**Biped robot kit for school rental**

**Who and why**
- A rental firm lends robot kits to schools by the term. Pupils build, program and drop them; the firm repairs them between terms.
- It needs a servo-driven, two-legged humanoid with 17 powered joints.

**What it must do**
- Stand, squat, step sideways and turn its head.
- Do a push-up, with both soles and both hand tips on the floor.
- Fold each knee by at least 120°.
- Push or carry 50 g with each hand. No gripping.
- Take poses from a PC over USB, then replay them alone.

**Limits**
- Standing with arms down: at most 450 mm tall and 260 mm wide, to fit the rental case.
- At most 2.2 kg without a battery.
- Power comes from the firm's 6 V supply through an XT60 plug: 90 W (15 A) lasting, 45 A for seconds.

**Hard use**
- Dry classrooms, hard floors.
- Must survive toppling over from standing.
- One push on the robot cuts power to every joint.
- Any servo changed in 20 minutes with hand tools.
- No more than ten kinds of frame part, so that a small box of spares covers the fleet.

**Volume, cost and maker**
- 300 kits a year.
- Parts and work under €280 a kit, so that it pays for itself within a school year.
- The maker is a small sheet-metal shop. It has standard press-brake tools only, and no money for dies or moulds. One person packs the kits.

**Design reasoning**

**1. What the joints must bear**

I share the 17 joints out by task. Each leg gets five: hip roll, hip pitch, knee, ankle pitch and ankle roll. Each arm gets three: shoulder pitch, shoulder roll and elbow. One turns the head. I leave out hip yaw and a waist joint, since no listed task needs them.

I work the loads at 2.0 kg, with about 0.5 kg in each leg.

- **One-leg step.** The hip axes are 88 mm apart. The standing hip roll servo carries (1.0 kg × 0.044 m + 0.5 kg × 0.088 m) × 9.81 = 0.86 N m.
- **Squat, thigh level.** About 1.5 kg rests on two knees: 7.4 N × 0.0585 m = 0.43 N m each.
- **Arm straight forward with 50 g.** At shoulder pitch: 0.05 × 9.81 × 0.185 + 0.22 × 9.81 × 0.10 = 0.31 N m.

**2. One servo for all seventeen joints**

A standard-size metal-gear servo stalls at 1.27 N m on 6 V. I take a third of that, 0.42 N m, as its lasting load. It bears the step but can't hold it for long.

- A 9 g micro servo gives about 0.2 N m and fails at the hip.
- A 2 N m servo would have a lasting load near 0.67 N m, so it couldn't hold the one-leg pose either. Seventeen of them would draw about 22 A, and the supply gives 15 A.

The chosen servos take 17 × 2.5 / 3 = 14.2 A at their lasting load and 42.5 A all stalled. Both are just under the supply's limits. One common servo also suits the price and the spares box.

**3. A frame of few sheet shapes**

The frame has 42 brackets, or 12,600 a year, in eight shapes. Moulds for eight shapes can't be repaid at 300 kits, and printing that many pieces would swamp a small shop. Laser-cut 2 mm aluminium needs no dies or moulds, so the cost aim settles it.

Every bracket but the foot shares one hole pattern: an 8 mm bore and four 3.2 mm holes on a 14 mm circle. The servo's stock disc horn has the same four-screw circle, so brackets bolt to horns and to each other.

Bent pieces are 5052-H32 with a 2 mm inside radius. Hard 6061-T6 would crack there. The L bracket in the upper arm shows why a soft temper won't do. At servo stall its section across the first screw hole sees 1,270 / (21.8 × 2² / 6) = 87 MPa. Soft 6061 yields near 55 MPa, 5052-H32 at 160 MPa or more. The flat links and feet are 6061-T6.

**4. A joint held on both sides**

A yoke hung only on the horn would be simpler. On one leg, though, some 15 N acts 25.5 mm from the horn face at hip pitch, which puts 0.38 N m of bending into the servo's output shaft. Pupils' falls add to that.

So in fourteen joints the yoke's other arm runs on a 3 × 8 × 4 mm flanged bearing, in line with the output. The bearing turns on an M3 stud screwed into a clinch nut in the cradle's back wall. A 0.5 mm shim keeps the outer ring off the wall.

The stud goes in from outside, so a straight key reaches it with the servo in place. Its nut is bonded on beforehand, 1.6 mm from the end, and acts as its head.

The head and the two shoulder pitch joints hang on the servo shaft alone. That saves three outboard supports, but the weaker shoulder stays open.

**5. Yoke lengths set by what swings inside**

- **Short U, 32 mm from base to axis.** The cradle's near corner sweeps a 23 mm radius. Screw tips inside the base stand 26 mm from the axis, so 3 mm remains.
- **Long U, 50 mm.** At hip pitch the cradle's far corner faces the base and sweeps 41 mm. The screw heads stand at 45.6 mm.
- **Oblique U at knee and shoulder roll.** A straight short U at the knee clears the cradle by some 7 mm at 120° but runs into it before 140°. Only software limits stop a pupil's command, so I want margin. Kinked arms carry the base 20.6 mm forward, and the knee folds to 140°.

**6. Legs, feet and reach**

Two cradles end to end on a flat link make the thigh, 58.5 mm between axes. An oblique and a short U, base to base, make the shin. From sole to hip roll axis is 260 mm, and the head's top is 142 mm higher.

Each foot is 120 × 63 mm. Its inner edge lies 12.6 mm from the robot's middle, so the body shifts only a little before one foot can carry it. The screw heads are countersunk into the sole.

From shoulder roll axis to hand tip is 164 mm, enough for the hands to reach the floor in the push-up. A second flat link serves as each hand.

**7. Board, stop and leads in the waist**

A board on the back would be easier to reach but would take the falls. I put it inside the waist channel, where all limbs meet. It has 18 channels, and the plugs stand 9 mm out at the back for two fingers to pull.

The stop is a 14 × 7.5 mm rocker on the board's rear edge. It cuts the servo rail and leaves the logic running.

Each limb's leads are tied to the torso before the first joint, so no pull reaches a plug on the board. The slack lies on the limb's side: an ankle roll lead needs 310 mm from its tie at the worst joint angles and has 365 mm.

**Making**

- Waist, cradles, Us and L brackets: laser, press brake, black anodising. Holes too near a bend are drilled afterwards, so that bending can't pull them oval.
- Yoke bearing seats: reamed in line to 8.02 mm.
- Waist: the second bend is made over a mandrel, because the channel is too deep for a gooseneck punch.
- Flat links: laser, black anodising. Feet: the same, with four holes drilled and countersunk in between.
- Board: four-layer FR4, bought parts soldered on.
- Bought: servos, horns, bearings, shims, M3 fasteners, standoffs, leads, wrap and ties.

**Assembly and service**

1. Centre each servo under power. Press in the clinch nuts. Bolt bracket pairs together while their insides are open.
2. Build the chest with the head's servo, and the hip and shoulder cradles, on the waist. Slide the board in from behind; two screws go in from above through 6.5 mm access holes, one from below.
3. Set the other sixteen servos in their cradles with the ear screws loose, and push on their horns.
4. Slide the yoke on, fit the pivot where there is one, then the horn screws and the centre screw. Tighten the ear screws last, once the yoke has lined the servo up.
5. Hang legs, then arms. Plug in and tie the leads.
6. Set each channel's offset and limits.

A servo comes out in reverse order.

**Check against the brief**

- 17 powered joints: met.
- Height 450 mm: met, 402 mm. Width 260 mm: met, 233 mm over the screw tips.
- Mass 2.2 kg: estimated at 1.8 kg, nearer 2.0 kg with every screw counted; to be weighed.
- Standing, head turn: to be tested.
- Sideways step: 0.86 N m is under stall, but twice the lasting load. Short steps only; the servo's heating is to be worked out and tested.
- Squat: with the thigh level the knee needs 0.43 N m, just over its lasting 0.42 N m, so long squats must stay higher; to be tested.
- Push-up: the reach is met, 185 mm of arm for a shoulder 183 mm up; joint loads are still to be worked out, and holding time is to be tested.
- Knee 120°: met, 140°.
- 50 g a hand: met on torque, 0.31 of 0.42 N m.
- USB and replay: planned, but the socket isn't in the model yet; to be tested.
- Supply: not shown. 14.2 of 15 A lasting and 42.5 of 45 A peak leave out the logic, and the lasting figure also leaves out the servos' no-load current. Measure both; if either is over, fewer joints may be loaded at once. The XT60 inlet and fuse aren't drawn yet. The peak exceeds the 30 A fuse's rating, so it can't last.
- Toppling: to be tested; the shoulders are the weak spot, and need an outer bearing if a shaft bends.
- One-push stop: to be tested. The servos have no brakes, so the robot sags when it is used; topple it that way too.
- Servo change in 20 minutes: to be tested. Leads are cut to length, so a new servo also needs its lead crimped and wrapped. If that takes too long, spares must be crimped beforehand.
- Ten kinds of frame part: met, eight.
- Standard press-brake tools: open, as the waist needs a mandrel. The shop must agree to it, or the flanges must be shallower.
- Hard floors: grip is unproven. The soles and hand tips are anodised aluminium, and need rubber pads if they slip.
- One packer: about six kits a week; packing time has yet to be estimated.
- €280: not costed; to be priced before release. The common servo, the shared pattern and sheet parts without dies serve it.

Two more trade-offs: the controller gets no joint angles back, and the thigh's single 2 mm link flexes by up to about 1.5° at stall.

design.py (build123d, millimetres) builds the pieces and their assembly, and ends with product, the parts list, where each made piece names the folder of its shop programs. Its other words: bodies: what moves as one, the first standing still; joins: how the copies of a body hold; joints: a tree, each at 0 in the pose drawn; flexible: thin and springy; cables: drawn only; order: each copy with the way it comes from, and how far; show: about six seconds of the product at work; yearly: how many are made in a year; spec: the ratings, loads, sizes and flows of such a product; drives: what moves each axis; tools: tool points with their payload; balances: it walks, flies, swims or balances. Part 1 of 2:

FILE: design.py
import math
from collections import defaultdict
from itertools import pairwise

from build123d import *


# ---- Sheet, and the hole pattern that all brackets share
T = 2  # sheet
FLAT = "aluminium 6061-T6"
BENT = "aluminium 5052-H32"  # hard 6000-series sheet cracks at these bends, and its soft temper is too weak for a stalled servo
BEND_R = 2  # inside radius, the least that the sheet bears
STRAP = 25  # width of yokes, links and L brackets
BORE = 8  # middle hole of the pattern
SEAT, SEAT_CHAMFER = BORE + 0.02, 0.3  # in a yoke's arm: a push fit for the bearing once it is anodised
PCD = 14  # circle of the pattern's four screws
HOLE = 3.2  # close clearance for M3
M3 = 3

# ---- U yokes
SPAN = 55  # over the arms
SHORT_U = 32  # base to axis
LONG_U = 50
SPARE = 18  # spare holes, from the middle of a pattern
SPARE_FAR = 35  # the long U's second one
KINK = 50  # the oblique U's arms turn so far from square ...
KINK_RUN = 21  # ... and run on so far to the axis
OBLIQUE_CLOCK = 45  # its arms' pattern is turned
KINK_AT = T + BEND_R
OBLIQUE_SIDE = STRAP / 2 * (1 - math.cos(math.radians(KINK))) + KINK_RUN * math.sin(math.radians(KINK))
OBLIQUE_U = KINK_AT + STRAP / 2 * math.sin(math.radians(KINK)) + KINK_RUN * math.cos(math.radians(KINK))

# ---- Servo cradle: x along it, y from the back wall's outside, z from the base's outside
CRADLE_L, CRADLE_W, CRADLE_H = 58, 37, 25.5
AXIS_H = 13  # output axis over the base
OUTPUT_X = 10  # output axis from the middle; it may lie toward either end
WALL_L, WALL_R = 41, 8  # back wall and its corners
WING_Y = 6  # the base widens here
TAB_Y = 32  # the servo's ears lie on this face
TAB_GAP = 41  # between the two tabs
RELIEF = 2  # slot between tab and tongue
CORNER_R = 2
FRONT_ROW, BACK_ROW = 24, 14  # two patterns in front, one behind
END_HOLES = 47  # pitch of the holes in the wings
CLINCH_HOLE = 4.2  # for an M3 self-clinching nut

# ---- Flat link, L bracket, waist channel, foot
LINK_PITCH = 38.5
L_LONG, L_SHORT = 35, 30
L_LONG_AT, L_SHORT_AT = 23, AXIS_H + T  # patterns, from the corner's outside
WAIST_L, WAIST_H, WAIST_D = 93, 30, 49
WAIST_PITCH = 34  # three patterns in each face
WAIST_ROW = 35  # the flanges' patterns, from the front
ACCESS_D = 6.5  # in the upper flange, over the board's two front screws
FOOT_L, FOOT_W, FOOT_R = 120, 63, 13
HEEL = 53  # behind the middle of the ankle
FOOT_HOLE, FOOT_HOLE_Y, FOOT_HOLE_X = 16, 13, (-34, 24, 49)
SINK_D = 6.4  # countersink in the sole for ISO 7046 M3

# ---- Standard servo (MG996R size): z = 0 under the ears, the output on z, the lead at +x
CASE_L, CASE_W, CASE_UP, CASE_DOWN = 40.4, 20, 10, 26.7
EARS_L, EARS_W, EAR_T, EAR_HOLE, EAR_SLOT = 54.5, 18.5, 2.5, 4.4, 2.6
EAR_X, EAR_Y = 49.5, 10  # pitch of the standard servo's four ear holes
BOSS_D, BOSS_H = 13, 1.6
BOSS_STEP_D, BOSS_STEP = 10.5, 0.5  # its upper step
COVER_H, COVER_L = 0.6, 24  # over the gears
LABEL_X, LABEL_L = -17.5, 11  # the label's field in it
SPINDLE_PAD_D, MOTOR_PAD_D = 4, 9  # over a gear's spindle and over the motor, at the field's two edges
SEAMS = (-2.5, -21)
GROMMET, GROMMET_COLLAR = (3.5, 6.5, 4), (1, 8, 5.5)
GROMMET_Z = -22.5
SPLINE_D, SPLINE_ROOT, SPLINE_TEETH = 5.9, 5.4, 25  # the 25T servo spline
SPLINE_TOP, SPLINE_PLAY, OUTPUT_THREAD = 15.4, 0.04, 5.5

# ---- Disc horn, the 25T servo's stock one: z = 0 on its face, the hub toward -z
HORN_D, HORN_T, HUB_D, HORN_H, HORN_WEB = 20, 3, 9, 5.5, 2
HORN_CHAMFER = 0.3

# ---- Idler: F693ZZ flanged bearing and a DIN 988 shim
BEARING_W, FLANGE_D, FLANGE_T, INNER_RING_D = 4, 9.5, 0.9, 4.8
SHIM_D, SHIM_T = 6, 0.5  # keeps the outer ring off the cradle
CLINCH_D, CLINCH_H, CLINCH_SHANK = 6.3, 1.5, 0.9
NUT_AF, NUT_H = 5.5, 2.4
STUD_L = 12  # the pivot screw is turned round and goes into a clinch nut, so that a straight driver reaches it
STUD_END = STUD_L - CLINCH_H - T - SHIM_T - BEARING_W - NUT_H  # its nut is set so far from the end in a jig and bonded, and is then its head

# ---- Screws and nuts, all M3
PAN_D, PAN_H = 5.6, 2.4
LOW_D, LOW_H = 5, 0.8  # fits between cradle and servo
BUTTON_D, BUTTON_H = 5.7, 1.65
SUNK_D, SUNK_H = 5.5, 1.65
SUNK_BY = (SINK_D - M3) / 2 - SUNK_H  # the head lies so far within the sole
WASHER_D, WASHER_T = 7, 0.5
HORN_SCREW, CENTRE_SCREW, BRACKET_SCREW, EAR_SCREW, BOARD_SCREW = 5, 6, 8, 10, 5  # lengths

# ---- Controller, in the waist channel: x forward, y to the left, from the board's middle
BOARD_X, BOARD_Y, BOARD_T, BOARD_R = 47, 80, 1.6, 2
BOARD_GAP = 1  # to the waist's web
PIN_PITCH, PIN_W, PIN_HOLE, PIN_L, PIN_TAIL = 2.54, 0.64, 1, 6, 3  # 2.54 mm header
CHANNELS = 9  # a side
HEADER_X, HEADER_Y = -17.5, 14.5  # the face that the plugs butt on, so that they stand 9 out of the waist for two fingers; the middle of each header
HEADER_LEG = 1.5  # the first row of legs, in front of the header's bar
PLUG_L, PLUG_W, PLUG_H = 14, 2.5, 7.5  # JR servo plug
CONTACT = PIN_W - 0.04  # its spring contacts, before the pin opens them

# ---- The stop, a rocker switch on the board's rear edge: x = 0 on that edge, z = 0 on the board
SWITCH_AT = (-BOARD_X / 2, 35)
SWITCH_L, SWITCH_W, SWITCH_H = 9, 10, 8  # case
SWITCH_LEGS = [(7, 0), (7, PIN_PITCH), (7, -PIN_PITCH), (2.5, PIN_PITCH), (2.5, -PIN_PITCH)]  # common, on, off, and two that hold the case
BEZEL = (4.5, 16.5, 10)
ROCKER_L, ROCKER_W, ROCKER_T, ROCKER_TILT = 14, 7.5, 3, 11
ROCKER_PIVOT, PIVOT_D = (-3.5, 0, SWITCH_H / 2), 1.2

# ---- The board's hexagon standoffs
POST_M = 3  # thread, major diameter
POST_L = 10  # length
POST_AF = 5.5  # width across flats
POST_DEPTH = 5  # thread depth from each end; half of L where it runs right through

# ---- Wiring
WIRE = 1.3  # one core of a lead
CORES = ("#5a2216 plastic", "#d22a14 plastic", "#ff7a1e plastic")  # ground, plus, signal
COUPLER_L, COUPLER_W, COUPLER_H = 16, 3.6, 8.6  # of an extension lead
COUPLER_AT = {"right": ((-35, 22, 17), -62, 8), "left": ((-33, 21, 5), -50, 0)}  # place, slant and tilt of a leg's two, side by side
TIE_W, TIE_T, TIE_HEAD, TIE_BUNDLE = 2.5, 1, (5, 4.7, 3.6), 5.5  # cable tie 2.5 x 100
TIE_EDGE = (CRADLE_L - END_HOLES) / 2  # it goes through a hole so far from the sheet's edge, and round that edge
TIE_GRIP = TIE_EDGE - 1  # the sheet inside its loop
LEG_TIE_Y = 9.5  # the legs' are on the waist's lower flange, the arms' in a wing hole of the shoulder cradles

# ---- Along a joint's axis, from the middle of its yoke
HORN_FACE = SPAN / 2 - T
WALL_FACE = -SPAN / 2 - FLANGE_T + BEARING_W + SHIM_T
EAR_FACE = WALL_FACE + TAB_Y

# ---- Skeleton of the standing robot: x forward, y to its left, z up, from between the hip roll axes
HIP_Y = WAIST_PITCH + OUTPUT_X
WAIST_X = WALL_FACE + BACK_ROW  # the row of patterns in the waist's flanges
WAIST_FRONT = WAIST_X + WAIST_ROW
WAIST_TOP = AXIS_H + WAIST_H
SHOULDER_Y = WAIST_PITCH - L_SHORT_AT + T - WALL_FACE
SHOULDER_Z = WAIST_TOP + L_LONG_AT + 2 * OUTPUT_X
NECK_Z = WAIST_TOP + SPAN + HORN_FACE
THIGH = LINK_PITCH + 2 * OUTPUT_X
UPPER_ARM = 2 * OUTPUT_X + L_LONG_AT + LONG_U
ROW_X = WALL_FACE + FRONT_ROW  # a cradle's front patterns, from the middle of its yoke
BOARD_AT = (WAIST_FRONT - T - BOARD_GAP - BOARD_X / 2, 0, AXIS_H + T + POST_L)
BOARD_HOLES = [(WAIST_X - PCD / 2 - BOARD_AT[0], 0), (17.5, 36), (17.5, -36)]  # the first is over a hole of the waist's middle pattern

LEAN, TWIST = 73, -0.4
HEAD_TURN = 5
POSE = {"right": {"hip roll": -4, "hip pitch": -10, "knee": 8.5, "shoulder pitch": -81.5, "shoulder roll": -1, "elbow": -2},
        "left": {"hip roll": 0, "hip pitch": -10, "knee": 9.5, "shoulder pitch": -85, "shoulder roll": -3, "elbow": -5}}

# ---- Travel from standing: the servo's 180 degrees, or less where the brackets meet. Rolls and elbows: outward is positive
TRAVEL = {"head yaw": (-90, 90), "shoulder pitch": (-150, 30), "shoulder roll": (-40, 140), "elbow": (-90, 90), "hip roll": (-34, 90),
          "hip pitch": (-90, 90), "knee": (-40, 140), "ankle pitch": (-120, 45), "ankle roll": (-90, 34)}
AFTER = {"right hip roll": {"left hip roll": 45}, "left hip roll": {"right hip roll": 45}}  # a leg rolls inward once the other has made way
VOLTS, STALL, STALL_AMPS, SPEED = 6, 1.27, 2.5, 353  # a servo: V, N m, A and degrees a second
SUPPLY_AMPS, SUPPLY_PEAK = 15, 45  # lasting, and for seconds


# ======================================================================== sketches that the pieces share
def pattern(clock=0, bore=BORE):
    """The brackets' hole pattern."""
    with BuildSketch() as holes:
        Circle(bore / 2)
        with PolarLocations(PCD / 2, 4, clock):
            Circle(HOLE / 2)
    return holes.sketch


def patterns(*places, bore=BORE):
    with BuildSketch() as holes:
        with Locations(*places):
            add(pattern(bore=bore))
    return holes.sketch


def small_holes(*places):
    with BuildSketch() as holes:
        with Locations(*places):
            Circle(HOLE / 2)
    return holes.sketch


def channel_section(span, height):
    """A U of sheet, its base on y = 0."""
    with BuildSketch() as section:
        RectangleRounded(span, 2 * height, BEND_R + T, align=(Align.CENTER, Align.MIN))
        with Locations((0, T)):
            RectangleRounded(span - 2 * T, 2 * height, BEND_R, align=(Align.CENTER, Align.MIN), mode=Mode.SUBTRACT)
        Rectangle(span, height, align=(Align.CENTER, Align.MIN), mode=Mode.INTERSECT)
    return section.sketch


def strap(length):
    """A strip from y = 0 with a round end."""
    with BuildSketch() as outline:
        Rectangle(STRAP, length - STRAP / 2, align=(Align.CENTER, Align.MIN))
        with Locations((0, length - STRAP / 2)):
            Circle(STRAP / 2)
    return outline.sketch


def straight_arm(reach, spare):
    """A yoke's arm, from the base's outside."""
    with BuildSketch() as arm:
        add(strap(reach + STRAP / 2))
        add(patterns((0, reach), bore=SEAT), mode=Mode.SUBTRACT)
        add(small_holes(*[(0, reach - s) for s in spare]), mode=Mode.SUBTRACT)
    return arm.sketch


def oblique_arm():
    half, tip = STRAP / 2, Vector(OBLIQUE_SIDE, OBLIQUE_U)
    run = Vector(0, 1).rotate(Axis.Z, -KINK)
    out = Vector(-1, 0).rotate(Axis.Z, -KINK)
    elbow = Vector(half, KINK_AT)
    with BuildSketch() as arm:
        with BuildLine():
            Polyline((-half, KINK_AT), (-half, 0), (half, 0), elbow, tip - out * half)
            ThreePointArc(tip - out * half, tip + run * half, tip + out * half)
            Line(tip + out * half, elbow + out * STRAP)
            RadiusArc(elbow + out * STRAP, (-half, KINK_AT), -STRAP)
        make_face()
        fillet(arm.vertices().sort_by_distance(elbow)[0], T / 2)
        with Locations(tip):
            add(pattern(OBLIQUE_CLOCK, SEAT), mode=Mode.SUBTRACT)
        add(small_holes(tip - Vector(SPARE, 0).rotate(Axis.Z, OBLIQUE_CLOCK)), mode=Mode.SUBTRACT)
    return arm.sketch


def yoke_base_holes():
    return pattern() + small_holes((-SPARE, 0), (SPARE, 0))


def cradle_plan():
    """The cradle's base, seen from inside, out to the outer faces of wall and tabs."""
    with BuildSketch() as plan:
        Rectangle(WALL_L, WING_Y, align=(Align.CENTER, Align.MIN))
        with Locations((0, WING_Y)):
            Rectangle(CRADLE_L, TAB_Y - WING_Y, align=(Align.CENTER, Align.MIN))
            Rectangle(TAB_GAP - 2 * RELIEF, CRADLE_W - WING_Y, align=(Align.CENTER, Align.MIN))
        fillet([v for v in plan.vertices() if v.Y > TAB_Y + 1], CORNER_R)
        fillet([v for v in plan.vertices() if abs(v.Y - WING_Y) < 0.1 and abs(v.X) > WALL_L / 2 - 0.1], CORNER_R)
        with Locations(*[(s * (TAB_GAP - RELIEF) / 2, TAB_Y) for s in (-1, 1)]):
            SlotCenterToCenter(2 * (T + BEND_R), RELIEF, rotation=90, mode=Mode.SUBTRACT)
        add(patterns((-OUTPUT_X, FRONT_ROW), (OUTPUT_X, FRONT_ROW), (0, BACK_ROW)), mode=Mode.SUBTRACT)
        add(small_holes(*WING_HOLES), mode=Mode.SUBTRACT)
    return plan.sketch


def cradle_wall():
    with BuildSketch() as wall:
        Rectangle(WALL_L, CRADLE_H, align=(Align.CENTER, Align.MIN))
        fillet(wall.vertices().group_by(Axis.Y)[-1], WALL_R)
        add(patterns((-OUTPUT_X, AXIS_H), (OUTPUT_X, AXIS_H), bore=CLINCH_HOLE), mode=Mode.SUBTRACT)
    return wall.sketch


def cradle_tabs():
    with BuildSketch() as tabs:
        with Locations(*[(s * (CRADLE_L + TAB_GAP) / 4, 0) for s in (-1, 1)]):
            Rectangle((CRADLE_L - TAB_GAP) / 2, CRADLE_H, align=(Align.CENTER, Align.MIN))
        fillet(tabs.vertices().group_by(Axis.Y)[-1], CORNER_R)
        add(small_holes(*[(x, AXIS_H + y) for x, y in EAR_HOLES]), mode=Mode.SUBTRACT)
    return tabs.sketch


def l_leg(length, at):
    return strap(length) - patterns((0, at))


def waist_flange(lower):
    """A flange of the waist, from the web's outside. The lower one carries the board and the legs' cable ties; a driver reaches its screws through the upper one."""
    with BuildSketch() as flange:
        Rectangle(WAIST_L, WAIST_D, align=(Align.CENTER, Align.MIN))
        fillet(flange.vertices().group_by(Axis.Y)[-1], 2 * CORNER_R)
        add(patterns(*[(k * WAIST_PITCH, WAIST_ROW) for k in (-1, 0, 1)]), mode=Mode.SUBTRACT)
        with Locations(*FLANGE_HOLES):
            Circle((HOLE if lower else ACCESS_D) / 2, mode=Mode.SUBTRACT)
        if lower:
            add(small_holes(*[(s * LEG_TIE_Y, WAIST_D - TIE_EDGE) for s in (-1, 1)]), mode=Mode.SUBTRACT)
    return flange.sketch


def waist_web_holes():
    return patterns(*[(0, k * WAIST_PITCH) for k in (-1, 0, 1)])


def spline_points(play=0):
    return [tuple(Vector(((SPLINE_D, SPLINE_ROOT)[k % 2] - play) / 2, 0).rotate(Axis.Z, 180 * k / SPLINE_TEETH))[:2] for k in range(2 * SPLINE_TEETH)]


def header_legs():
    """Where a header's legs meet the board: a row each for ground, plus and signal."""
    return [[(PIN_PITCH + HEADER_LEG + row * PIN_PITCH, (k - CHANNELS // 2) * PIN_PITCH) for k in range(CHANNELS)] for row in range(3)]


WING_HOLES = [(s * END_HOLES / 2, y) for s in (-1, 1) for y in (BACK_ROW, FRONT_ROW)]
EAR_HOLES = [(a * EAR_X / 2, b * EAR_Y / 2) for a in (-1, 1) for b in (-1, 1)]
SOLE_HOLES = [(WALL_FACE + y, x) for x, y in WING_HOLES]
FLANGE_HOLES = [(y, WAIST_FRONT - BOARD_AT[0] - x) for x, y in BOARD_HOLES[1:]]
PATTERN_HOLES = [(PCD / 2, 0), (0, PCD / 2), (-PCD / 2, 0), (0, -PCD / 2)]


# ======================================================================== made pieces
def yoke(arm):
    """A U with that arm on both sides: base on z = 0, span along x."""
    with BuildPart() as u:
        extrude(Plane.XZ * channel_section(SPAN, LONG_U + STRAP), amount=2 * STRAP, both=True)
        extrude(Plane.YZ * arm, amount=SPAN, both=True, mode=Mode.INTERSECT)
        extrude(yoke_base_holes(), amount=T, mode=Mode.SUBTRACT)
        seats = u.edges().filter_by(GeomType.CIRCLE).filter_by(lambda edge: math.isclose(edge.radius, SEAT / 2)).group_by(Axis.X)
        chamfer(seats[0] + seats[-1], SEAT_CHAMFER)
    return u.part


def make_short_u():
    return yoke(straight_arm(SHORT_U, [SPARE]))


def make_long_u():
    return yoke(straight_arm(LONG_U, [SPARE, SPARE_FAR]))


def make_oblique_u():
    return yoke(oblique_arm())


def make_servo_cradle():
    bend = T + BEND_R
    section = Plane.YZ * Pos(TAB_Y / 2, 0) * channel_section(TAB_Y, CRADLE_H)
    with BuildPart() as folds:
        extrude(Plane.XZ * cradle_wall(), amount=-bend)
        extrude(Plane.XZ.offset(-TAB_Y) * cradle_tabs(), amount=bend)
        extrude(section, amount=CRADLE_L, both=True, mode=Mode.INTERSECT)
    with BuildPart() as cradle:
        with BuildSketch():
            add(cradle_plan())
            Rectangle(WALL_L, bend, align=(Align.CENTER, Align.MIN), mode=Mode.SUBTRACT)
            with Locations(*[(s * (CRADLE_L + TAB_GAP) / 4, TAB_Y) for s in (-1, 1)]):
                Rectangle((CRADLE_L - TAB_GAP) / 2, bend, align=(Align.CENTER, Align.MAX), mode=Mode.SUBTRACT)
        extrude(amount=T)
        add(folds.part)
    return cradle.part


def make_l_bracket():
    """The short leg lies on z = 0 toward +y, the long one stands on y = 0."""
    with BuildPart() as bracket:
        extrude(l_leg(L_SHORT, L_SHORT_AT), amount=T + BEND_R)
        extrude(Plane.XZ * l_leg(L_LONG, L_LONG_AT), amount=-T - BEND_R)
        extrude(Plane.YZ * Pos(L_SHORT, 0) * channel_section(2 * L_SHORT, L_LONG), amount=STRAP, both=True, mode=Mode.INTERSECT)
    return bracket.part


def make_flat_link():
    with BuildPart() as link:
        with BuildSketch():
            SlotCenterToCenter(LINK_PITCH, STRAP)
            add(patterns((-LINK_PITCH / 2, 0), (LINK_PITCH / 2, 0)), mode=Mode.SUBTRACT)
        extrude(amount=T)
    return link.part


def make_waist_channel():
    """The web lies on z = 0; the flange at +x is the lower one."""
    with BuildPart() as waist:
        extrude(Plane.YZ * waist_flange(lower=True), amount=WAIST_H / 2)
        extrude(Plane.YZ * waist_flange(lower=False), amount=-WAIST_H / 2)
        extrude(Plane.XZ * channel_section(WAIST_H, WAIST_D), amount=WAIST_L, both=True, mode=Mode.INTERSECT)
        extrude(waist_web_holes(), amount=T, mode=Mode.SUBTRACT)
    return waist.part


def make_foot():
    """The sole on z = 0, the toes toward +x."""
    with BuildPart() as foot:
        with BuildSketch():
            with Locations((FOOT_L / 2 - HEEL, 0)):
                RectangleRounded(FOOT_L, FOOT_W, FOOT_R)
            with Locations(*[(x, s * FOOT_HOLE_Y) for x in FOOT_HOLE_X for s in (-1, 1)]):
                Circle(FOOT_HOLE / 2, mode=Mode.SUBTRACT)
        extrude(amount=T)
        with Locations(*[Location((x, y, 0), (180, 0, 0)) for x, y in SOLE_HOLES]):
            CounterSinkHole(HOLE / 2, SINK_D / 2, T, 90)
    return foot.part


def make_controller_board():
    with BuildPart() as board:
        with BuildSketch():
            RectangleRounded(BOARD_X, BOARD_Y, BOARD_R)
            add(small_holes(*BOARD_HOLES), mode=Mode.SUBTRACT)
            with Locations(*[(HEADER_X + x, s * HEADER_Y + y) for s in (-1, 1) for row in header_legs() for x, y in row]):
                Circle(PIN_HOLE / 2, mode=Mode.SUBTRACT)
            with Locations(SWITCH_AT), Locations(*SWITCH_LEGS):
                Circle(PIN_HOLE / 2, mode=Mode.SUBTRACT)
        extrude(amount=BOARD_T)
    return board.part


# ======================================================================== bought pieces
def make_servo_case():
    """Holds the motor, four spur stages, two bearings, the potentiometer and the driver board."""
    near, far, low = CASE_L / 2 - OUTPUT_X, -CASE_L / 2 - OUTPUT_X, (Align.CENTER, Align.CENTER, Align.MIN)
    with BuildPart() as case:
        with BuildSketch(Plane.XZ):  # the lid falls away at the motor's end
            Polygon((far, -CASE_DOWN), (near, -CASE_DOWN), (near, CASE_UP - 1), (near - 1, CASE_UP), (far + 5, CASE_UP), (far, CASE_UP - 2.5), align=None)
        extrude(amount=CASE_W / 2, both=True)
        with BuildSketch(Plane.XY.offset(-CASE_DOWN)):
            with Locations((-OUTPUT_X, 0)):
                RectangleRounded(CASE_L, CASE_W, 1)
        extrude(amount=CASE_DOWN + CASE_UP, mode=Mode.INTERSECT)
        fillet(case.faces().sort_by(Axis.Z)[0].edges(), 0.6)
        for z in SEAMS:  # lid, middle and floor
            with BuildSketch(Plane.XY.offset(z)):
                with Locations((-OUTPUT_X, 0)):
                    Rectangle(CASE_L + 1, CASE_W + 1)
                    Rectangle(CASE_L - 0.6, CASE_W - 0.6, mode=Mode.SUBTRACT)
            extrude(amount=0.3, mode=Mode.SUBTRACT)
        with BuildSketch():  # slotted ears
            with Locations((-OUTPUT_X, 0)):
                RectangleRounded(EARS_L, EARS_W, 1.5)
                with Locations(*EAR_HOLES):
                    Circle(EAR_HOLE / 2, mode=Mode.SUBTRACT)
                with Locations(*[(math.copysign(EARS_L / 2, x), y) for x, y in EAR_HOLES]):
                    Rectangle(EARS_L - EAR_X, EAR_SLOT, mode=Mode.SUBTRACT)
        extrude(amount=EAR_T)
        with BuildSketch(Plane.XZ):  # a rib on each ear
            with Locations((-OUTPUT_X, EAR_T)):
                Polygon((-EARS_L / 2, 0), (EARS_L / 2, 0), (CASE_L / 2, 2), (-CASE_L / 2, 2), align=None)
        extrude(amount=0.75, both=True)
        with BuildSketch(Plane.XY.offset(CASE_UP - 1)):  # cover over the gears, with the label's field
            Circle(CASE_W / 2 - 0.5)
            Rectangle(COVER_L, CASE_W - 1, align=(Align.MAX, Align.CENTER))
        extrude(amount=1 + COVER_H)
        with BuildSketch(Plane.XY.offset(CASE_UP + COVER_H)):
            with Locations((LABEL_X, 0)):
                Rectangle(LABEL_L, CASE_W - 3)
        extrude(amount=-0.2, mode=Mode.SUBTRACT)
        with BuildSketch(Plane.XY.offset(CASE_UP + COVER_H)):
            with Locations((LABEL_X + LABEL_L / 2 + SPINDLE_PAD_D / 4, 0)):
                Circle(SPINDLE_PAD_D / 2)
            with Locations((LABEL_X, 0)):
                Rectangle(LABEL_L + 1, CASE_W, mode=Mode.SUBTRACT)
        extrude(amount=0.3)
        with Locations((1.5 - COVER_L, 0, CASE_UP - 2)):
            Cylinder(MOTOR_PAD_D / 2, 2.2, align=low)
        with Locations((0, 0, CASE_UP)):
            Cylinder(BOSS_D / 2, BOSS_H - BOSS_STEP, align=low)
            Cylinder(BOSS_STEP_D / 2, BOSS_H, align=low)
        with Locations((0, 0, CASE_UP + BOSS_H)):
            Hole(SPLINE_D / 2 + 0.03, 6)
        with Locations((near, 0, GROMMET_Z)):
            for size in (GROMMET, GROMMET_COLLAR):
                Box(*size, align=(Align.MIN, Align.CENTER, Align.CENTER))
        with Locations(*[(-OUTPUT_X + a * (CASE_L / 2 - 2.5), b * (CASE_W / 2 - 2.5), -CASE_DOWN) for a in (-1, 1) for b in (-1, 1)]):  # four case screws
            Cylinder(2, 1.6, align=low, mode=Mode.SUBTRACT)
            Cylinder(1.6, 1.6, align=low)
            Box(2, 0.5, 0.8, align=low, mode=Mode.SUBTRACT)
            Box(0.5, 2, 0.8, align=low, mode=Mode.SUBTRACT)
    return case.part


def make_servo_output():
    top = CASE_UP + BOSS_H
    with BuildPart() as output:
        with BuildSketch(Plane.XY.offset(top)):
            Circle(SPLINE_D / 2)
        extrude(amount=-6)
        with BuildSketch(Plane.XY.offset(top)):
            Polygon(*spline_points(SPLINE_PLAY), align=None)
        extrude(amount=SPLINE_TOP - top)
        with Locations((0, 0, SPLINE_TOP)):
            Hole(M3 / 2, OUTPUT_THREAD + 1)
    return output.part


def make_disc_horn():
    c, disc, hub, floor = HORN_CHAMFER, HORN_D / 2, HUB_D / 2, -HORN_WEB
    with BuildPart() as horn:
        with BuildSketch(Plane.XZ):
            Polygon((HOLE / 2, 0), (HOLE / 2, floor), (SPLINE_ROOT / 2 - c, floor),
                    (SPLINE_ROOT / 2 - c, c - HORN_H), (SPLINE_ROOT / 2, c - HORN_H), (SPLINE_ROOT / 2 + c, -HORN_H), (hub - c, -HORN_H), (hub, c - HORN_H), (hub, -HORN_T),
                    (disc - c, -HORN_T), (disc, c - HORN_T), (disc, -c), (disc - c, 0), align=None)
        revolve(axis=Axis.Z)
        with BuildSketch(Plane.XY.offset(floor)):
            Polygon(*spline_points(), align=None)
        extrude(amount=-HORN_H, mode=Mode.SUBTRACT)
        with Locations(*PATTERN_HOLES):
            Hole(M3 / 2, HORN_T)
    return horn.part


def ring(outside, inside, height):
    with BuildPart() as tube:
        with BuildSketch():
            Circle(outside / 2)
            Circle(inside / 2, mode=Mode.SUBTRACT)
        extrude(amount=height)
    return tube.part


def make_bearing_inner_ring():
    return ring(INNER_RING_D, M3, BEARING_W)


def make_bearing_outer_ring():
    """With its balls and shields; the flange is at the top."""
    bore, lip, shield = INNER_RING_D / 2 + 0.03, BORE / 2 - 0.6, 0.3
    with BuildPart() as outer:
        with BuildSketch(Plane.XZ):
            Polygon((bore, shield), (lip, shield), (lip, 0), (BORE / 2 - 0.2, 0), (BORE / 2, 0.2), (BORE / 2, BEARING_W - FLANGE_T), (FLANGE_D / 2, BEARING_W - FLANGE_T),
                    (FLANGE_D / 2, BEARING_W), (lip, BEARING_W), (lip, BEARING_W - shield), (bore, BEARING_W - shield), align=None)
        revolve(axis=Axis.Z)
    return outer.part


def make_shim():
    return ring(SHIM_D, M3 + 0.1, SHIM_T)


def make_post_standoff():
    up = (Align.CENTER, Align.CENTER, Align.MIN)
    with BuildPart() as standoff:
        Cylinder(0.59 * POST_AF, POST_L, align=up)
        chamfer(standoff.edges().filter_by(GeomType.CIRCLE), 0.08 * POST_AF)  # turned ends, which cut the hexagon's corners
        with BuildSketch():
            RegularPolygon(POST_AF / 2, 6, major_radius=False, rotation=30)
        extrude(amount=POST_L, mode=Mode.INTERSECT)
        with Locations((0, 0, 0), (0, 0, POST_L - POST_DEPTH)):
            Cylinder(POST_M / 2, POST_DEPTH, align=up, mode=Mode.SUBTRACT)  # threads, at their major diameter
    return standoff.part


def screw(length, head, top, hex_key=0):
    """An M3 screw with that head, given as (radius, height) corners. A cross recess, or a hexagon socket."""
    with BuildPart() as part:
        with BuildSketch(Plane.XZ):
            Polygon((0, -length), (M3 / 2 - 0.35, -length), (M3 / 2, 0.35 - length), *head, (0, top), align=None)
        revolve(axis=Axis.Z)
        with BuildSketch(Plane.XY.offset(top)):
            if hex_key:
                RegularPolygon(hex_key / 2, 6, major_radius=False)
            else:
                Rectangle(2.6, 0.7)
                Rectangle(0.7, 2.6)
        extrude(amount=-1.3, mode=Mode.SUBTRACT)
    return part.part


def make_pan_screw(length, washer=False):
    seat = WASHER_T * washer
    with BuildPart() as part:
        with BuildSketch(Plane.XZ):
            with BuildLine():
                Polyline((0, seat + PAN_H), (0, seat - length), (M3 / 2 - 0.35, seat - length), (M3 / 2, seat + 0.35 - length), (M3 / 2, 0), (PAN_D / 2, 0), (PAN_D / 2, seat + 1))
                RadiusArc((PAN_D / 2, seat + 1), (1.4, seat + PAN_H), -1.6)
                Line((1.4, seat + PAN_H), (0, seat + PAN_H))
            make_face()
        revolve(axis=Axis.Z)
        if washer:
            add(ring(WASHER_D, M3, WASHER_T))
        with BuildSketch(Plane.XY.offset(seat + PAN_H)):
            Rectangle(2.6, 0.7)
            Rectangle(0.7, 2.6)
        extrude(amount=-1.5, mode=Mode.SUBTRACT)
    return part.part


def make_low_head_screw():
    return screw(BRACKET_SCREW, [(M3 / 2, 0), (LOW_D / 2 - 0.2, 0), (LOW_D / 2, 0.2), (LOW_D / 2, LOW_H)], LOW_H)


def make_button_screw(length):
    return screw(length, [(M3 / 2, 0), (BUTTON_D / 2, 0), (BUTTON_D / 2, 0.4), (2.2, 1.2), (1.3, BUTTON_H)], BUTTON_H, hex_key=2)


def make_sole_screw():
    return screw(BRACKET_SCREW, [(M3 / 2, -SUNK_H), (SUNK_D / 2, (SUNK_D - M3) / 2 - SUNK_H), (SUNK_D / 2, 0)], 0)


def make_pivot_stud():
    return screw(STUD_L, [(M3 / 2, 0)], 0, hex_key=1.5)


def make_nut():
    corner = NUT_AF / math.sqrt(3)
    with BuildPart() as nut:
        with BuildSketch():
            RegularPolygon(corner, 6)
        extrude(amount=NUT_H)
        with BuildSketch(Plane.XZ):
            Polygon((M3 / 2, 0), (NUT_AF / 2 - 0.05, 0), (corner + 0.05, 0.3), (corner + 0.05, NUT_H - 0.3), (NUT_AF / 2 - 0.05, NUT_H), (M3 / 2, NUT_H), align=None)
        revolve(axis=Axis.Z, mode=Mode.INTERSECT)
    return nut.part


def make_clinch_nut():
    with BuildPart() as nut:
        add(ring(CLINCH_D, M3, CLINCH_H))
        with Locations((0, 0, -CLINCH_SHANK)):
            add(ring(CLINCH_HOLE, M3, CLINCH_SHANK))
    return nut.part


def make_servo_header():
    """Three rows of nine angled pins; it stands on z = 0, and the plugs come from -x."""
    with BuildPart() as header:
        Box(PIN_PITCH, CHANNELS * PIN_PITCH, 3 * PIN_PITCH, align=(Align.MIN, Align.CENTER, Align.MIN))
        for row, legs in enumerate(header_legs()):
            z, (x, _), h = (row + 0.5) * PIN_PITCH, legs[0], PIN_W / 2
            with BuildSketch(*[Plane.XZ.offset(-y) for _, y in legs]):
                Polygon((-PIN_L, z - h), (x - h, z - h), (x - h, -PIN_TAIL), (x + h, -PIN_TAIL), (x + h, z + h), (-PIN_L, z + h), align=None)
            extrude(amount=h, both=True)
    return header.part


def make_stop_switch():
    with BuildPart() as switch:
        Box(SWITCH_L, SWITCH_W, SWITCH_H, align=(Align.MIN, Align.CENTER, Align.MIN))
        with Locations((0, 0, SWITCH_H / 2)):
            Box(*BEZEL, align=(Align.MAX, Align.CENTER, Align.CENTER))
        chamfer(switch.faces().sort_by(Axis.X)[0].edges(), 0.4)
        with Locations(ROCKER_PIVOT):  # the rocker's well and its pivots
            Box(2 * ROCKER_T, ROCKER_L + 0.3, ROCKER_W + 0.3, mode=Mode.SUBTRACT)
            Cylinder(PIVOT_D / 2 + 0.05, ROCKER_W + 1.6, mode=Mode.SUBTRACT)
        with Locations(*SWITCH_LEGS):
            Box(PIN_W, PIN_W, PIN_TAIL, align=(Align.CENTER, Align.CENTER, Align.MAX))
    return switch.part


def make_stop_rocker():
    """It tips about z; the finger comes from -x."""
    r, half = ROCKER_L / 2, ROCKER_T / 2
    end = -half - r * math.tan(math.radians(ROCKER_TILT))
    with BuildPart() as rocker:
        with BuildSketch():
            Circle(r)
            Polygon((half, -r), (half, r), (end, r), (-half, 0), (end, -r), align=None, mode=Mode.INTERSECT)
        extrude(amount=ROCKER_W / 2, both=True)
        Cylinder(PIVOT_D / 2, ROCKER_W + 1.5)
    return rocker.part


def make_servo_plug():
    """Its mouth on x = 0, the lead at -x."""
    with BuildPart() as plug:
        Box(PLUG_L, PLUG_W, PLUG_H, align=(Align.MAX, Align.CENTER, Align.CENTER))
        chamfer(plug.edges().filter_by(Axis.X).group_by(Axis.Y)[-1], 0.6)  # the key
        with BuildSketch(Plane.YZ):
            with GridLocations(0, PIN_PITCH, 1, 3):
                Rectangle(CONTACT, CONTACT)
        extrude(amount=-PIN_L - 1, mode=Mode.SUBTRACT)
    return plug.part


def make_lead_coupler():
    """An extension lead's socket, with the servo's plug in it; the leads leave along x."""
    with BuildPart() as coupler:
        Box(COUPLER_L, PLUG_W, PLUG_H)
        Box(COUPLER_L / 2, COUPLER_W, COUPLER_H, align=(Align.MAX, Align.CENTER, Align.CENTER))
        with BuildSketch(Plane.XZ.offset(PLUG_W / 2), Plane.XZ.offset(-PLUG_W / 2)):  # windows over the contacts
            with Locations((COUPLER_L / 4, 0)), GridLocations(0, PIN_PITCH, 1, 3):
                Rectangle(3, WIRE)
        extrude(amount=0.5, both=True, mode=Mode.SUBTRACT)
    return coupler.part


def make_cable_tie():
    """Drawn tight round a sheet's edge, which lies on y, and a bundle that runs along it on top of z = 0. The tail is cut flush."""
    with BuildSketch() as held:
        Rectangle(TIE_GRIP, T, align=(Align.MIN, Align.MAX))
        with Locations((TIE_GRIP / 2, TIE_BUNDLE / 2)):
            Circle(TIE_BUNDLE / 2)
        make_hull()
    with BuildPart() as tie:
        with Locations((TIE_GRIP / 2, 0, -T)):
            Box(*TIE_HEAD, align=(Align.CENTER, Align.CENTER, Align.MAX))
        fillet(tie.edges().filter_by(Axis.Z), TIE_T)
        with BuildSketch(Plane.XZ):
            offset(held.sketch, TIE_T)
            add(held.sketch, mode=Mode.SUBTRACT)
        extrude(amount=TIE_W / 2, both=True)
    return tie.part


X, Y, Z = Vector(1, 0, 0), Vector(0, 1, 0), Vector(0, 0, 1)
SIDES = {"right": -1, "left": 1}


def frame(origin, x, z):
    return Plane(origin, x_dir=x, z_dir=z).location


def way(place, direction):
    return (place * Pos(direction)).position - place.position


def limbs(torso):
    """A frame for each link, on the joint that carries it, with the axes that it has in the standing robot."""
    link = {"torso": torso, "head": torso * Pos(WAIST_X, 0, NECK_Z) * Rot(Z=HEAD_TURN)}
    for side, s in SIDES.items():
        angle = POSE[side]
        hip = torso * Pos(0, s * HIP_Y, 0) * Rot(X=s * angle["hip roll"])
        thigh = hip * Pos(0, 0, -SHORT_U - LONG_U) * Rot(Y=angle["hip pitch"])
        shin = thigh * Pos(0, 0, -THIGH) * Rot(Y=angle["knee"])
        angle["ankle pitch"] = math.degrees(math.atan2(way(shin, X).Z, way(shin, Z).Z))
        ankle = shin * Pos(OBLIQUE_SIDE, 0, -OBLIQUE_U - SHORT_U) * Rot(Y=angle["ankle pitch"])
        angle["ankle roll"] = -s * math.degrees(math.atan2(way(ankle, Y).Z, way(ankle, Z).Z))
        foot = ankle * Pos(-OUTPUT_X, s * WAIST_X, -AXIS_H - SHORT_U) * Rot(X=s * angle["ankle roll"])
        shoulder = torso * Pos(WAIST_X, s * (SHOULDER_Y + HORN_FACE), SHOULDER_Z) * Rot(Y=angle["shoulder pitch"])
        upper_arm = shoulder * Pos(0, s * OBLIQUE_U, -OBLIQUE_SIDE) * Rot(X=s * angle["shoulder roll"])
        forearm = upper_arm * Pos(ROW_X, 0, -UPPER_ARM) * Rot(X=s * angle["elbow"])
        link |= {f"{side} {name}": place for name, place in {"hip": hip, "thigh": thigh, "shin": shin, "ankle": ankle, "foot": foot,
                                                             "shoulder": shoulder, "upper arm": upper_arm, "forearm": forearm}.items()}
    return link


TORSO = Rot(X=TWIST) * Rot(Y=LEAN)
LINK = limbs(Pos(0, 0, T + AXIS_H - min(limbs(TORSO)[f"{side} foot"].position.Z for side in SIDES)) * TORSO)

# ======================================================================== the copies, in the order of assembly
SWITCH = Pos(BOARD_AT) * Pos(*SWITCH_AT, BOARD_T)
LINK["rocker"] = LINK["torso"] * SWITCH * Pos(ROCKER_PIVOT) * Rot(Z=ROCKER_TILT)  # switched on: its outer end stands out, and a push on that stops the robot
PLACES, BODIES = defaultdict(list), {name: [] for name in LINK}
JOINS, JOINTS, DRIVES, SERVOS = [], [], [], {}
FLIP = Rot(X=180)


def place(piece, body, where):
    """One more copy of that piece on that body; `where` is in the body's frame."""
    PLACES[piece].append(LINK[body] * where)
    BODIES[body].append(f"{piece}-{len(PLACES[piece])}")
    return BODIES[body][-1]


def put(copies, body=None, direction=None, travel=20):
    step = {"put": [copies] if isinstance(copies, str) else copies}
    return step | {"from": [round(v, 6) for v in way(LINK[body], direction)], "travel": travel} if body else step


def group(name, steps):
    return {"group": name, "steps": steps}


def bolt(body, face, kind, holes=PATTERN_HOLES, grip=2 * T):
    """Screws with their heads on that face, and nuts behind the grip."""
    up = way(face, Z)
    return [put([place(kind, body, face * Pos(*at)) for at in holes], body, up, 12),
            put([place("Nut", body, face * Pos(*at, -grip) * FLIP * Rot(Z=30)) for at in holes], body, -up, 5)]


class Servo:
    """One joint module: a servo, the cradle that carries it, its horn and the idler opposite.
    In the frame of the body that carries the case: `at` the middle of the yoke, `out` toward the horn, `lead` toward the lead's end, `top` the cradle's open side."""

    def __init__(self, name, body, at, out, lead, top=None):
        self.name, self.body, self.out, self.top = name, body, out, top
        self.axis = frame(at, lead, out)
        self.cradle = frame(at - lead * OUTPUT_X + out * WALL_FACE - top * AXIS_H, out.cross(top), top) if top else None
        self.end = lead.dot(out.cross(top)) if top else 0  # the end of the cradle at which the output lies
        SERVOS[name] = self

    def floor(self, x, y):
        """A pattern on the inside of the cradle's base; x counts toward the output."""
        return self.cradle * Pos(self.end * x, y, T)

    def carrier(self):
        """The cradle, with the clinch nut of its pivot."""
        cradle, nut = place("Servo cradle", self.body, self.cradle), place("Clinch nut", self.body, self.axis * Pos(0, 0, WALL_FACE + T))
        JOINS.append([nut, cradle, "press"])
        steps = [put(cradle), put(nut, self.body, self.out, 4)]
        return [group(f"{self.name} cradle", steps), put(f"@{self.name} cradle", self.body, self.top, 40)]

    def unit(self, horn_body, clock):
        """Case, output and horn. `clock` points at one of the horn's screws, in the frame of the horn's body."""
        axis = LINK[horn_body].inverse() * LINK[self.body] * self.axis
        self.horn_body, self.horn_axis = horn_body, frame(axis.position, clock, way(axis, Z))
        self.case = place("Servo case", self.body, self.axis * Pos(0, 0, EAR_FACE))
        self.output = place("Servo output", horn_body, self.horn_axis * Pos(0, 0, EAR_FACE))
        self.horn = place("Disc horn", horn_body, self.horn_axis * Pos(0, 0, HORN_FACE))

    def fit(self, horn_body, clock):
        """The servo goes into its cradle, ears outside the tabs, and gets its horn; the controller's offset trims the spline's steps."""
        self.unit(horn_body, clock)
        ears = [self.axis * Pos(x - OUTPUT_X, y, EAR_FACE) for x, y in EAR_HOLES]
        return [put([self.case, self.output], self.body, self.top, 30),
                put([place("Nut", self.body, ear * Pos(0, 0, -T) * FLIP * Rot(Z=30)) for ear in ears], self.body, self.top, 25),
                put([place("Ear screw", self.body, ear * Pos(0, 0, EAR_T)) for ear in ears], self.body, self.out, 20),
                put(self.horn, self.body, self.out, 6)]

    def horn_screws(self, kind="Horn screw"):
        face = self.horn_axis * Pos(0, 0, HORN_FACE + T)
        return put([place(kind, self.horn_body, face * Pos(*at)) for at in PATTERN_HOLES], self.body, self.out, 8)

    def centre_screw(self):
        return put(place("Centre screw", self.horn_body, self.horn_axis * Pos(0, 0, HORN_FACE)), self.body, self.out, 10)

    def close(self):
        """With the yoke in place: the pivot on one side, the horn's screws on the other. Stud, nut, bearing and shim go in as one screw, which stops
        when the nut clamps the inner ring: its tip is then flush with the clinch nut, clear of the servo. The bearing's flange and the nut locate the outer ring.
        The ear screws are tightened last, once the yoke has lined the servo up with the pivot in its ears' wide holes."""
        wall, head = self.axis * Pos(0, 0, WALL_FACE) * FLIP, SHIM_T + BEARING_W
        outer = place("Bearing outer ring", self.horn_body, self.horn_axis * Pos(0, 0, WALL_FACE - SHIM_T) * FLIP)
        pivot = [put(place("Pivot stud", self.body, wall * Pos(0, 0, head + NUT_H + STUD_END))),
                 put(place("Nut", self.body, wall * Pos(0, 0, head)), self.body, -self.out, 6),
                 put([place("Bearing inner ring", self.body, wall * Pos(0, 0, SHIM_T)), outer], self.body, self.out, 12),
                 put(place("Shim", self.body, wall), self.body, self.out, 6)]
        return [group(f"{self.name} pivot", pivot), put(f"@{self.name} pivot", self.body, -self.out, 12), self.horn_screws(), self.centre_screw()]

    def joint(self, kind, on, moves, axis, now):
        at, by = LINK[moves].position, [self.case, self.output]
        after = {"after": AFTER[self.name]} if self.name in AFTER else {}
        JOINTS.append({"name": self.name, "type": "hinge", "on": on, "moves": moves, "at": list(at), "axis": list(way(LINK[moves], axis)),
                       "range": [round(limit - now, 1) for limit in TRAVEL[kind]], **after})
        DRIVES.append({"joint": self.name, "by": by if on == self.body else by[::-1], "rated": round(STALL / 3, 2), "peak": STALL, "speed": SPEED, "brake": False})


def yoke_at(base, arms, across):
    """A yoke with the middle of its base there; an oblique one leans toward `across`."""
    return frame(base, across.cross(arms), arms)


O = Vector(0, 0, 0)
DIAGONAL = math.tan(math.radians(OBLIQUE_CLOCK))


def leg(side, hip_roll):
    """The steps that build a leg aside, and those that hang it on the waist."""
    s, name = SIDES[side], lambda word: f"{side} {word}"
    hip, thigh, shin, ankle, foot = map(name, ("hip", "thigh", "shin", "ankle", "foot"))
    hip_pitch = Servo(name("hip pitch"), thigh, O, s * Y, -Z, -X)
    knee = Servo(name("knee"), thigh, -Z * THIGH, s * Y, -Z, -X)
    ankle_pitch = Servo(name("ankle pitch"), ankle, O, s * Y, X, Z)
    ankle_roll = Servo(name("ankle roll"), foot, O, X, -s * Y, Z)

    # Hip: a short and a long U, crosswise
    roll_yoke = place("Short U", hip, yoke_at(-Z * SHORT_U, Z, Y))
    pitch_yoke = place("Long U", hip, yoke_at(-Z * SHORT_U, -Z, X))
    hip_steps = [put(roll_yoke), put(pitch_yoke, hip, -Z), *bolt(hip, frame(-Z * (SHORT_U + T), X, -Z), "Bracket screw")]

    # Thigh: two cradles end to end on a flat link
    thigh_steps = [put(place("Flat link", thigh, frame((AXIS_H, s * ROW_X, -LINK_PITCH / 2), Z, X))),
                   *hip_pitch.carrier(), *bolt(thigh, hip_pitch.floor(OUTPUT_X, FRONT_ROW), "Low head screw"),
                   *knee.carrier(), *bolt(thigh, knee.floor(-OUTPUT_X, FRONT_ROW), "Low head screw"),
                   *hip_pitch.fit(hip, Z), *knee.fit(shin, X + Z * DIAGONAL)]

    # Shin: an oblique and a short U, base to base
    middle = Vector(OBLIQUE_SIDE, 0, -OBLIQUE_U)
    knee_yoke = place("Oblique U", shin, yoke_at(middle, Z, -X))
    ankle_yoke = place("Short U", shin, yoke_at(middle, -Z, X))
    shin_steps = [put(knee_yoke), put(ankle_yoke, shin, -Z), *bolt(shin, frame(middle + Z * T, X, Z), "Bracket screw")]

    # Ankle: the pitch servo on top of the roll yoke
    foot_yoke = place("Short U", ankle, yoke_at(Vector(-OUTPUT_X, s * WAIST_X, -AXIS_H), -Z, Y))
    ankle_steps = [put(foot_yoke), *ankle_pitch.carrier(), *bolt(ankle, ankle_pitch.floor(0, BACK_ROW), "Low head screw"), *ankle_pitch.fit(shin, Z)]

    # Foot
    sole = Pos(0, s * OUTPUT_X, -AXIS_H - T)
    foot_steps = [put(place("Foot", foot, sole)), *ankle_roll.carrier(),
                  *bolt(foot, sole * Pos(0, 0, SUNK_BY) * FLIP, "Sole screw", SOLE_HOLES, 2 * T - SUNK_BY), *ankle_roll.fit(ankle, Z)]

    steps = [group(thigh, thigh_steps), put(f"@{thigh}"),
             group(hip, hip_steps), put(f"@{hip}", hip, Z, 70), *hip_pitch.close(),
             group(shin, shin_steps), put(f"@{shin}", shin, -Z, 50), *knee.close(),
             group(ankle, ankle_steps), put(f"@{ankle}", shin, -Z, 70), *ankle_pitch.close(),
             group(foot, foot_steps), put(f"@{foot}", foot, -Z, 40), *ankle_roll.close()]
    for servo, kind, on, moves, axis in ((hip_roll, "hip roll", "torso", hip, s * X), (hip_pitch, "hip pitch", hip, thigh, Y), (knee, "knee", thigh, shin, Y),
                                         (ankle_pitch, "ankle pitch", shin, ankle, Y), (ankle_roll, "ankle roll", ankle, foot, s * X)):
        servo.joint(kind, on, moves, axis, POSE[side][kind])
    return [group(name("leg"), steps), put(f"@{name('leg')}", hip, -Z, 40), *hip_roll.close()]


def arm(side, shoulder_pitch):
    s, name = SIDES[side], lambda word: f"{side} {word}"
    shoulder, upper, fore = map(name, ("shoulder", "upper arm", "forearm"))
    shoulder_roll = Servo(name("shoulder roll"), upper, O, X, Z, -s * Y)
    elbow = Servo(name("elbow"), fore, O, X, Z, -s * Y)

    # Upper arm: long U, L bracket and the roll servo
    base = Vector(ROW_X, 0, LONG_U - UPPER_ARM)
    elbow_yoke = place("Long U", upper, yoke_at(base, -Z, Y))
    upper_steps = [put(elbow_yoke), put(place("L bracket", upper, frame(base + s * Y * L_SHORT_AT, -s * X, Z)), upper, Z),
                   *bolt(upper, frame(base + Z * T, X, Z), "Low head screw"),
                   *shoulder_roll.carrier(), *bolt(upper, shoulder_roll.floor(-OUTPUT_X, FRONT_ROW), "Low head screw"), *shoulder_roll.fit(shoulder, Y + Z * DIAGONAL)]

    # Forearm: the elbow servo, and a flat link for a hand
    fore_steps = [put(place("Flat link", fore, frame((ROW_X, s * AXIS_H, -2 * OUTPUT_X - LINK_PITCH / 2), Z, s * Y))),
                  *elbow.carrier(), *bolt(fore, elbow.floor(-OUTPUT_X, FRONT_ROW), "Low head screw"), *elbow.fit(upper, Z)]

    roll_yoke = place("Oblique U", shoulder, yoke_at(O, s * Y, -Z))
    steps = [group(upper, upper_steps), put(f"@{upper}"), group(fore, fore_steps), put(f"@{fore}", upper, -Z, 50), *elbow.close()]
    for servo, kind, on, moves, axis in ((shoulder_pitch, "shoulder pitch", "torso", shoulder, Y), (shoulder_roll, "shoulder roll", shoulder, upper, s * X), (elbow, "elbow", upper, fore, s * X)):
        servo.joint(kind, on, moves, axis, POSE[side][kind])
    return [put(roll_yoke, shoulder, s * Y), shoulder_pitch.horn_screws(), shoulder_pitch.centre_screw(),
            group(name("arm"), steps), put(f"@{name('arm')}", shoulder, s * Y, 40), *shoulder_roll.close()]

def robot():
    body = "torso"
    steps = [put(place("Waist channel", body, frame((WAIST_FRONT, 0, AXIS_H + WAIST_H / 2), -Z, -X)))]

    # Chest: a short U on edge. The head's horn is screwed to its upper arm, with the key through the lower arm's holes
    head = Servo("head yaw", "head", O, -Z, -X)
    head.unit(body, X)
    head.joint("head yaw", body, "head", Z, HEAD_TURN)
    chest = place("Short U", body, yoke_at(Vector(WAIST_X + SHORT_U, 0, WAIST_TOP + SPAN / 2), -X, Y))
    steps += [group("chest", [put(chest), put(head.horn, body, Z), head.horn_screws("Neck screw")]), put("@chest", body, Z),
              *bolt(body, frame((WAIST_X, 0, WAIST_TOP - T), X, -Z), "Chest screw"),
              put([head.case, head.output], body, Z), head.centre_screw()]

    hips, shoulders, cradles = {}, {}, {}
    for side, s in SIDES.items():
        hips[side] = hip = Servo(f"{side} hip roll", body, s * Y * HIP_Y, X, s * Y, -Z)
        shoulders[side] = shoulder = Servo(f"{side} shoulder pitch", body, Vector(WAIST_X, s * SHOULDER_Y, SHOULDER_Z), s * Y, Z, X)
        bracket = place("L bracket", body, frame((WAIST_X, s * (WAIST_PITCH - L_SHORT_AT), WAIST_TOP), s * X, Z))
        wall = shoulder.axis * Pos(-2 * OUTPUT_X, 0, WALL_FACE + T)
        steps += [*hip.carrier(), *bolt(body, hip.floor(0, BACK_ROW), "Low head screw")]
        cradles[side] = place("Servo cradle", body, shoulder.cradle)
        steps += [group(f"{side} shoulder bracket", [put(bracket), put(cradles[side], body, s * Y, 40), *bolt(body, wall, "Low head screw")]),
                  put(f"@{side} shoulder bracket", body, Z, 30), *bolt(body, Pos(WAIST_X, s * WAIST_PITCH, WAIST_TOP + T), "Bracket screw")]

    # Controller on three standoffs. It comes out backward after two screws from above and one from between the legs
    board = place("Controller board", body, Pos(BOARD_AT))
    headers = {side: place("Servo header", body, Pos(BOARD_AT) * Pos(HEADER_X, s * HEADER_Y, BOARD_T)) for side, s in SIDES.items()}
    switch = [place("Stop switch", body, SWITCH), place("Stop rocker", "rocker", Location())]
    JOINS.extend([part, board, "solder"] for part in (*headers.values(), switch[0]))
    JOINTS.append({"name": "stop switch", "type": "hinge", "on": body, "moves": "rocker", "at": list(LINK["rocker"].position), "axis": list(way(LINK[body], -Z)),
                   "range": [0, 2 * ROCKER_TILT], "holds_by": switch})
    posts, above, below = ([place(piece, body, Pos(BOARD_AT) * Pos(hole) * where) for hole in BOARD_HOLES] for piece, where in (
        ("Standoff", Pos(0, 0, -POST_L)), ("Board screw", Pos(0, 0, BOARD_T)), ("Board screw", Pos(0, 0, -POST_L - T) * FLIP)))
    steps += [put(posts[1:], body, Z, 2), put(below[1:], body, -Z, 8),
              group("controller", [put(board), put(list(headers.values()), body, Z, 6), put(switch, body, Z, 6), put(posts[0], body, -Z, 4), put(above[0], body, Z, 8)]),
              {"put": ["@controller"], "path": [list(way(LINK[body], v)) for v in (Z, X * -60)]},
              put(above[1:], body, Z, 30), put(below[0], body, -Z, 8)]

    for side in SIDES:
        steps += [*hips[side].fit(f"{side} hip", Z), *shoulders[side].fit(f"{side} shoulder", Z)]
    for side in SIDES:
        steps += leg(side, hips[side])
    for side in SIDES:
        steps += arm(side, shoulders[side])

    for name, (side, k) in SOCKET.items():
        plug = place("Servo plug", body, plug_place(name))
        JOINS.append([plug, headers[side], "press"])  # it holds by its spring contacts, and pulls off by hand
        steps.append(put(plug, body, -X, 20))
    steps.append(put([place("Lead coupler", body, coupler_place(side, layer)) for side in SIDES for layer in (-1, 1)], body, -X, 30))

    # Each limb's leads are tied to the torso before they cross a joint, so that no pull reaches a plug
    for side, s in SIDES.items():
        for limb, sheet in (("leg", "Waist channel-1"), ("arm", cradles[side])):
            tie = place("Cable tie", body, tie_place(limb, s))
            JOINS.append([tie, sheet, "tie"])
            steps.append(put(tie) | {"in_place": "tied"})
    return steps


# The channels of each header, counted from the board's middle; the left one's first is spare. The legs' leads cross over, and so run straight through their ties
ARM_SERVOS, LEG_SERVOS = ("shoulder pitch", "shoulder roll", "elbow", "hip roll"), ("ankle pitch", "knee", "hip pitch", "ankle roll")
SOCKET = {"head yaw": ("right", 0)} | {f"{side if kind in ARM_SERVOS else other} {kind}": (side, k)
                                       for side, other in zip(SIDES, reversed(SIDES)) for k, kind in enumerate(ARM_SERVOS + LEG_SERVOS, 1)}


def plug_place(name):
    side, k = SOCKET[name]
    return Pos(BOARD_AT) * Pos(HEADER_X, SIDES[side] * (HEADER_Y + (k - CHANNELS // 2) * PIN_PITCH), BOARD_T + 1.5 * PIN_PITCH)


def coupler_place(side, layer):
    """The two thigh leads pass between a leg's couplers."""
    ((x, out, z), slant, tilt), s = COUPLER_AT[side], SIDES[side]
    return Pos(x, s * out, z) * Rot(X=s * slant) * Rot(Y=90 + tilt) * FLIP * Pos(0, layer * (WIRE + COUPLER_W / 2), 0)


def tie_place(limb, s):
    if limb == "leg":
        return Pos(WAIST_FRONT - WAIST_D, s * LEG_TIE_Y, AXIS_H + T)
    return frame((WAIST_X - AXIS_H, s * (SHOULDER_Y + WALL_FACE + BACK_ROW), SHOULDER_Z - OUTPUT_X - CRADLE_L / 2), Z, -X)


ORDER = robot()

# ======================================================================== wiring
def via(link, *points):
    """Way points on a link, as (forward, outward, up). Every run goes from the controller toward the servo."""
    return [(link, *point) for point in points]


# A servo's lead is 320 long, and each ankle's has an extension of 150. They are cut to the ways below and crimped anew, so that nothing lies loose.
# The way points beyond a tie aren't fixed. Pulled straight round the brackets, with all joints at their worst ends, a lead needs less from its tie than it has:
#   shoulder roll 110 of 130, elbow 185 of 210, hip pitch 195 of 215, knee 250 of 270, ankle pitch 295 of 345, ankle roll 310 of 365; the head's 120 of 270.
# A leg's four leads come from the far header, pass their tie, and hang in a free loop that straightens as the leg moves. The two bundles cross one over the other.
CROSSING = {"right": via("torso", (-40, -8, 26), (-36, -1, 23), (-26, 2, 20)), "left": via("torso", (-38, -8, 23), (-33, -4, 18), (-24, 2, 18))}
LEG_LOOP = {"right": via("torso", (-24, 20, 20), (-21, 28, 21), (-22, 41, 21), (-32, 41, 22)),
            "left": via("torso", (-24, 22, 19), (-25, 34, 20), (-25, 45, 21), (-31, 48, 16), (-35, 40, 11))}

WRAPS = {
    "leg": (6.5, 1.6, via("torso", (-31, 12, -12)) + via("hip", (-27, -32, -28), (-23, -33, -46), (-19, -33, -65))
            + via("thigh", (-16, -33, -4), (-16, -32, -24), (-17, -32, -43), (-17, -32, -61)) + via("shin", (-11, -32, -18), (-1, -33, -31), (15, -34, -42))
            + via("ankle", (13, -37, -10), (5, -38, -28))),
    "arm": (5.5, 0.6, via("torso", (-33, 21, 46), (-26, 35, 49), (-27, 50, 45), (-20, 64, 41), (-4, 68, 42)) + via("shoulder", (-27, 0, -27))),
    "neck": (5.5, 0.6, via("torso", (-35, 4, 46), (-35, 5, 58), (-31, 8, 72), (-25, 11, 86)))}

LEADS = {  # wrap, layer in it, the way point at which the lead comes out; its way points before the bundle, and after the wrap
    "head yaw": ("neck", 0, 3, [],
                 via("torso", (-24, 17, 99)) + via("head", (-11, 19, -10), (-19, 13, 1), (-22, 4, 10))),
    "shoulder pitch": ("neck", 1, 3, via("torso", (-40, 4, 35)),
                       via("torso", (-25, 15, 97), (-29, 24, 103), (-22, 32, 108), (-13, 31, 106))),
    "shoulder roll": ("arm", 1, 5, via("torso", (-40, 12, 37)),
                      via("upper arm", (-14, -15, 0), (-19, -15, 18), (-16, -4, 20))),
    "elbow": ("arm", 0, 5, via("torso", (-40, 14, 37)),
              via("upper arm", (-14, -22, -9), (-4, -28, -16), (6, -32, -31), (9, -24, -46), (2, -6, -51), (-7, 12, -54)) + via("forearm", (-13, 12, 28), (-14, 3, 21))),
    "hip roll": ("arm", -1, 1, via("torso", (-40, 16, 36)),
                 via("torso", (-25, 49, 43), (-14, 57, 36), (-5, 64, 25), (-4, 68, 13), (-10, 66, 3))),
    "hip pitch": ("leg", 0.5, 4, [], via("thigh", (-16, -29, -15), (-12, -21, -20), (-4, -16, -20))),
    "knee": ("leg", -0.5, 7, [], via("thigh", (-17, -29, -71), (-12, -20, -77), (-4, -16, -78))),
    "ankle pitch": ("leg", -1.5, 9, [], via("shin", (3, -30, -39), (6, -20, -39), (12, -4, -36)) + via("ankle", (22, 5, 4), (26, -6, -2), (22, -14, -1))),
    "ankle roll": ("leg", 1.5, 12, [], via("ankle", (-13, -40, -34)) + via("foot", (-14, -22, 4)))}

# Two of the neck's leads keep their spare length, folded in the waist's right end clear of the sockets. The left hip roll lead passes behind the power plug
FOLDS = {"right shoulder pitch": via("torso", (-39, 11, 34), (-34, 23, 37), (-22, 38, 36), (-8, 46, 36), (7, 50, 36), (18, 47, 28), (9, 44, 21), (-5, 44, 21), (-15, 45, 27), (-25, 37, 39), (-35, 20, 38), (-36, 8, 40)),
         "head yaw": via("torso", (-40, 8, 36), (-36, 20, 37), (-27, 37, 36), (-16, 51, 35), (-4, 53, 29), (-8, 49, 20), (-18, 49, 23), (-26, 45, 33), (-33, 29, 41), (-36, 9, 39))}
DETOURS = {"left hip roll": via("torso", (-25, 49, 43), (-19, 58, 34), (-15, 65, 22), (-14, 68, 11), (-14, 65, 2))}


def spots(side, points):
    bodies = [link if link in LINK else f"{side} {link}" for link, *_ in points]
    return [(body, (LINK[body] * Pos(x, SIDES[side] * out, z)).position) for body, (_, x, out, z) in zip(bodies, points)]


def station(body, where):
    """A place on a run: its body, its point, the way it runs (x) and the way its cores lie side by side (z)."""
    where = LINK[body] * where
    return body, where.position, way(where, X), way(where, Z)


def course(points, across, first=None, last=None):
    """A station for each point; the cores are carried along without twist."""
    chords, run = [(b - a).normalized() for (_, a), (_, b) in pairwise(points)], []
    for (body, at), ahead in zip(points, [first or chords[0], *[(a + b).normalized() for a, b in pairwise(chords)], last or chords[-1]]):
        across = (across - ahead * across.dot(ahead)).normalized()
        run.append((body, at, ahead, across))
    return run


def lay(start, points, end, turn=180):
    """From one station to another, twisting evenly so as to lie like that one; with a `turn` of 360, the same way up."""
    run = course([start[:2], *points, end[:2]], start[3], start[2], end[2])
    twist = (run[-1][3].get_signed_angle(end[3], end[2]) + turn / 2) % turn - turn / 2
    return [(body, at, ahead, across.rotate(Axis(O, ahead), twist * k / (len(run) - 1))) for k, (body, at, ahead, across) in enumerate(run)]


def halved(run):
    """The same run, with one more station in the middle of each span."""
    more = run[:1]
    for (body, a, u, across), end in pairwise(run):
        b, v = end[1:3]
        ahead = ((b - a) * 6 - (u + v) * (b - a).length).normalized()
        more += [(body, (a + b) / 2 + (u - v) * (b - a).length / 8, ahead, (across - ahead * across.dot(ahead)).normalized()), end]
    return more
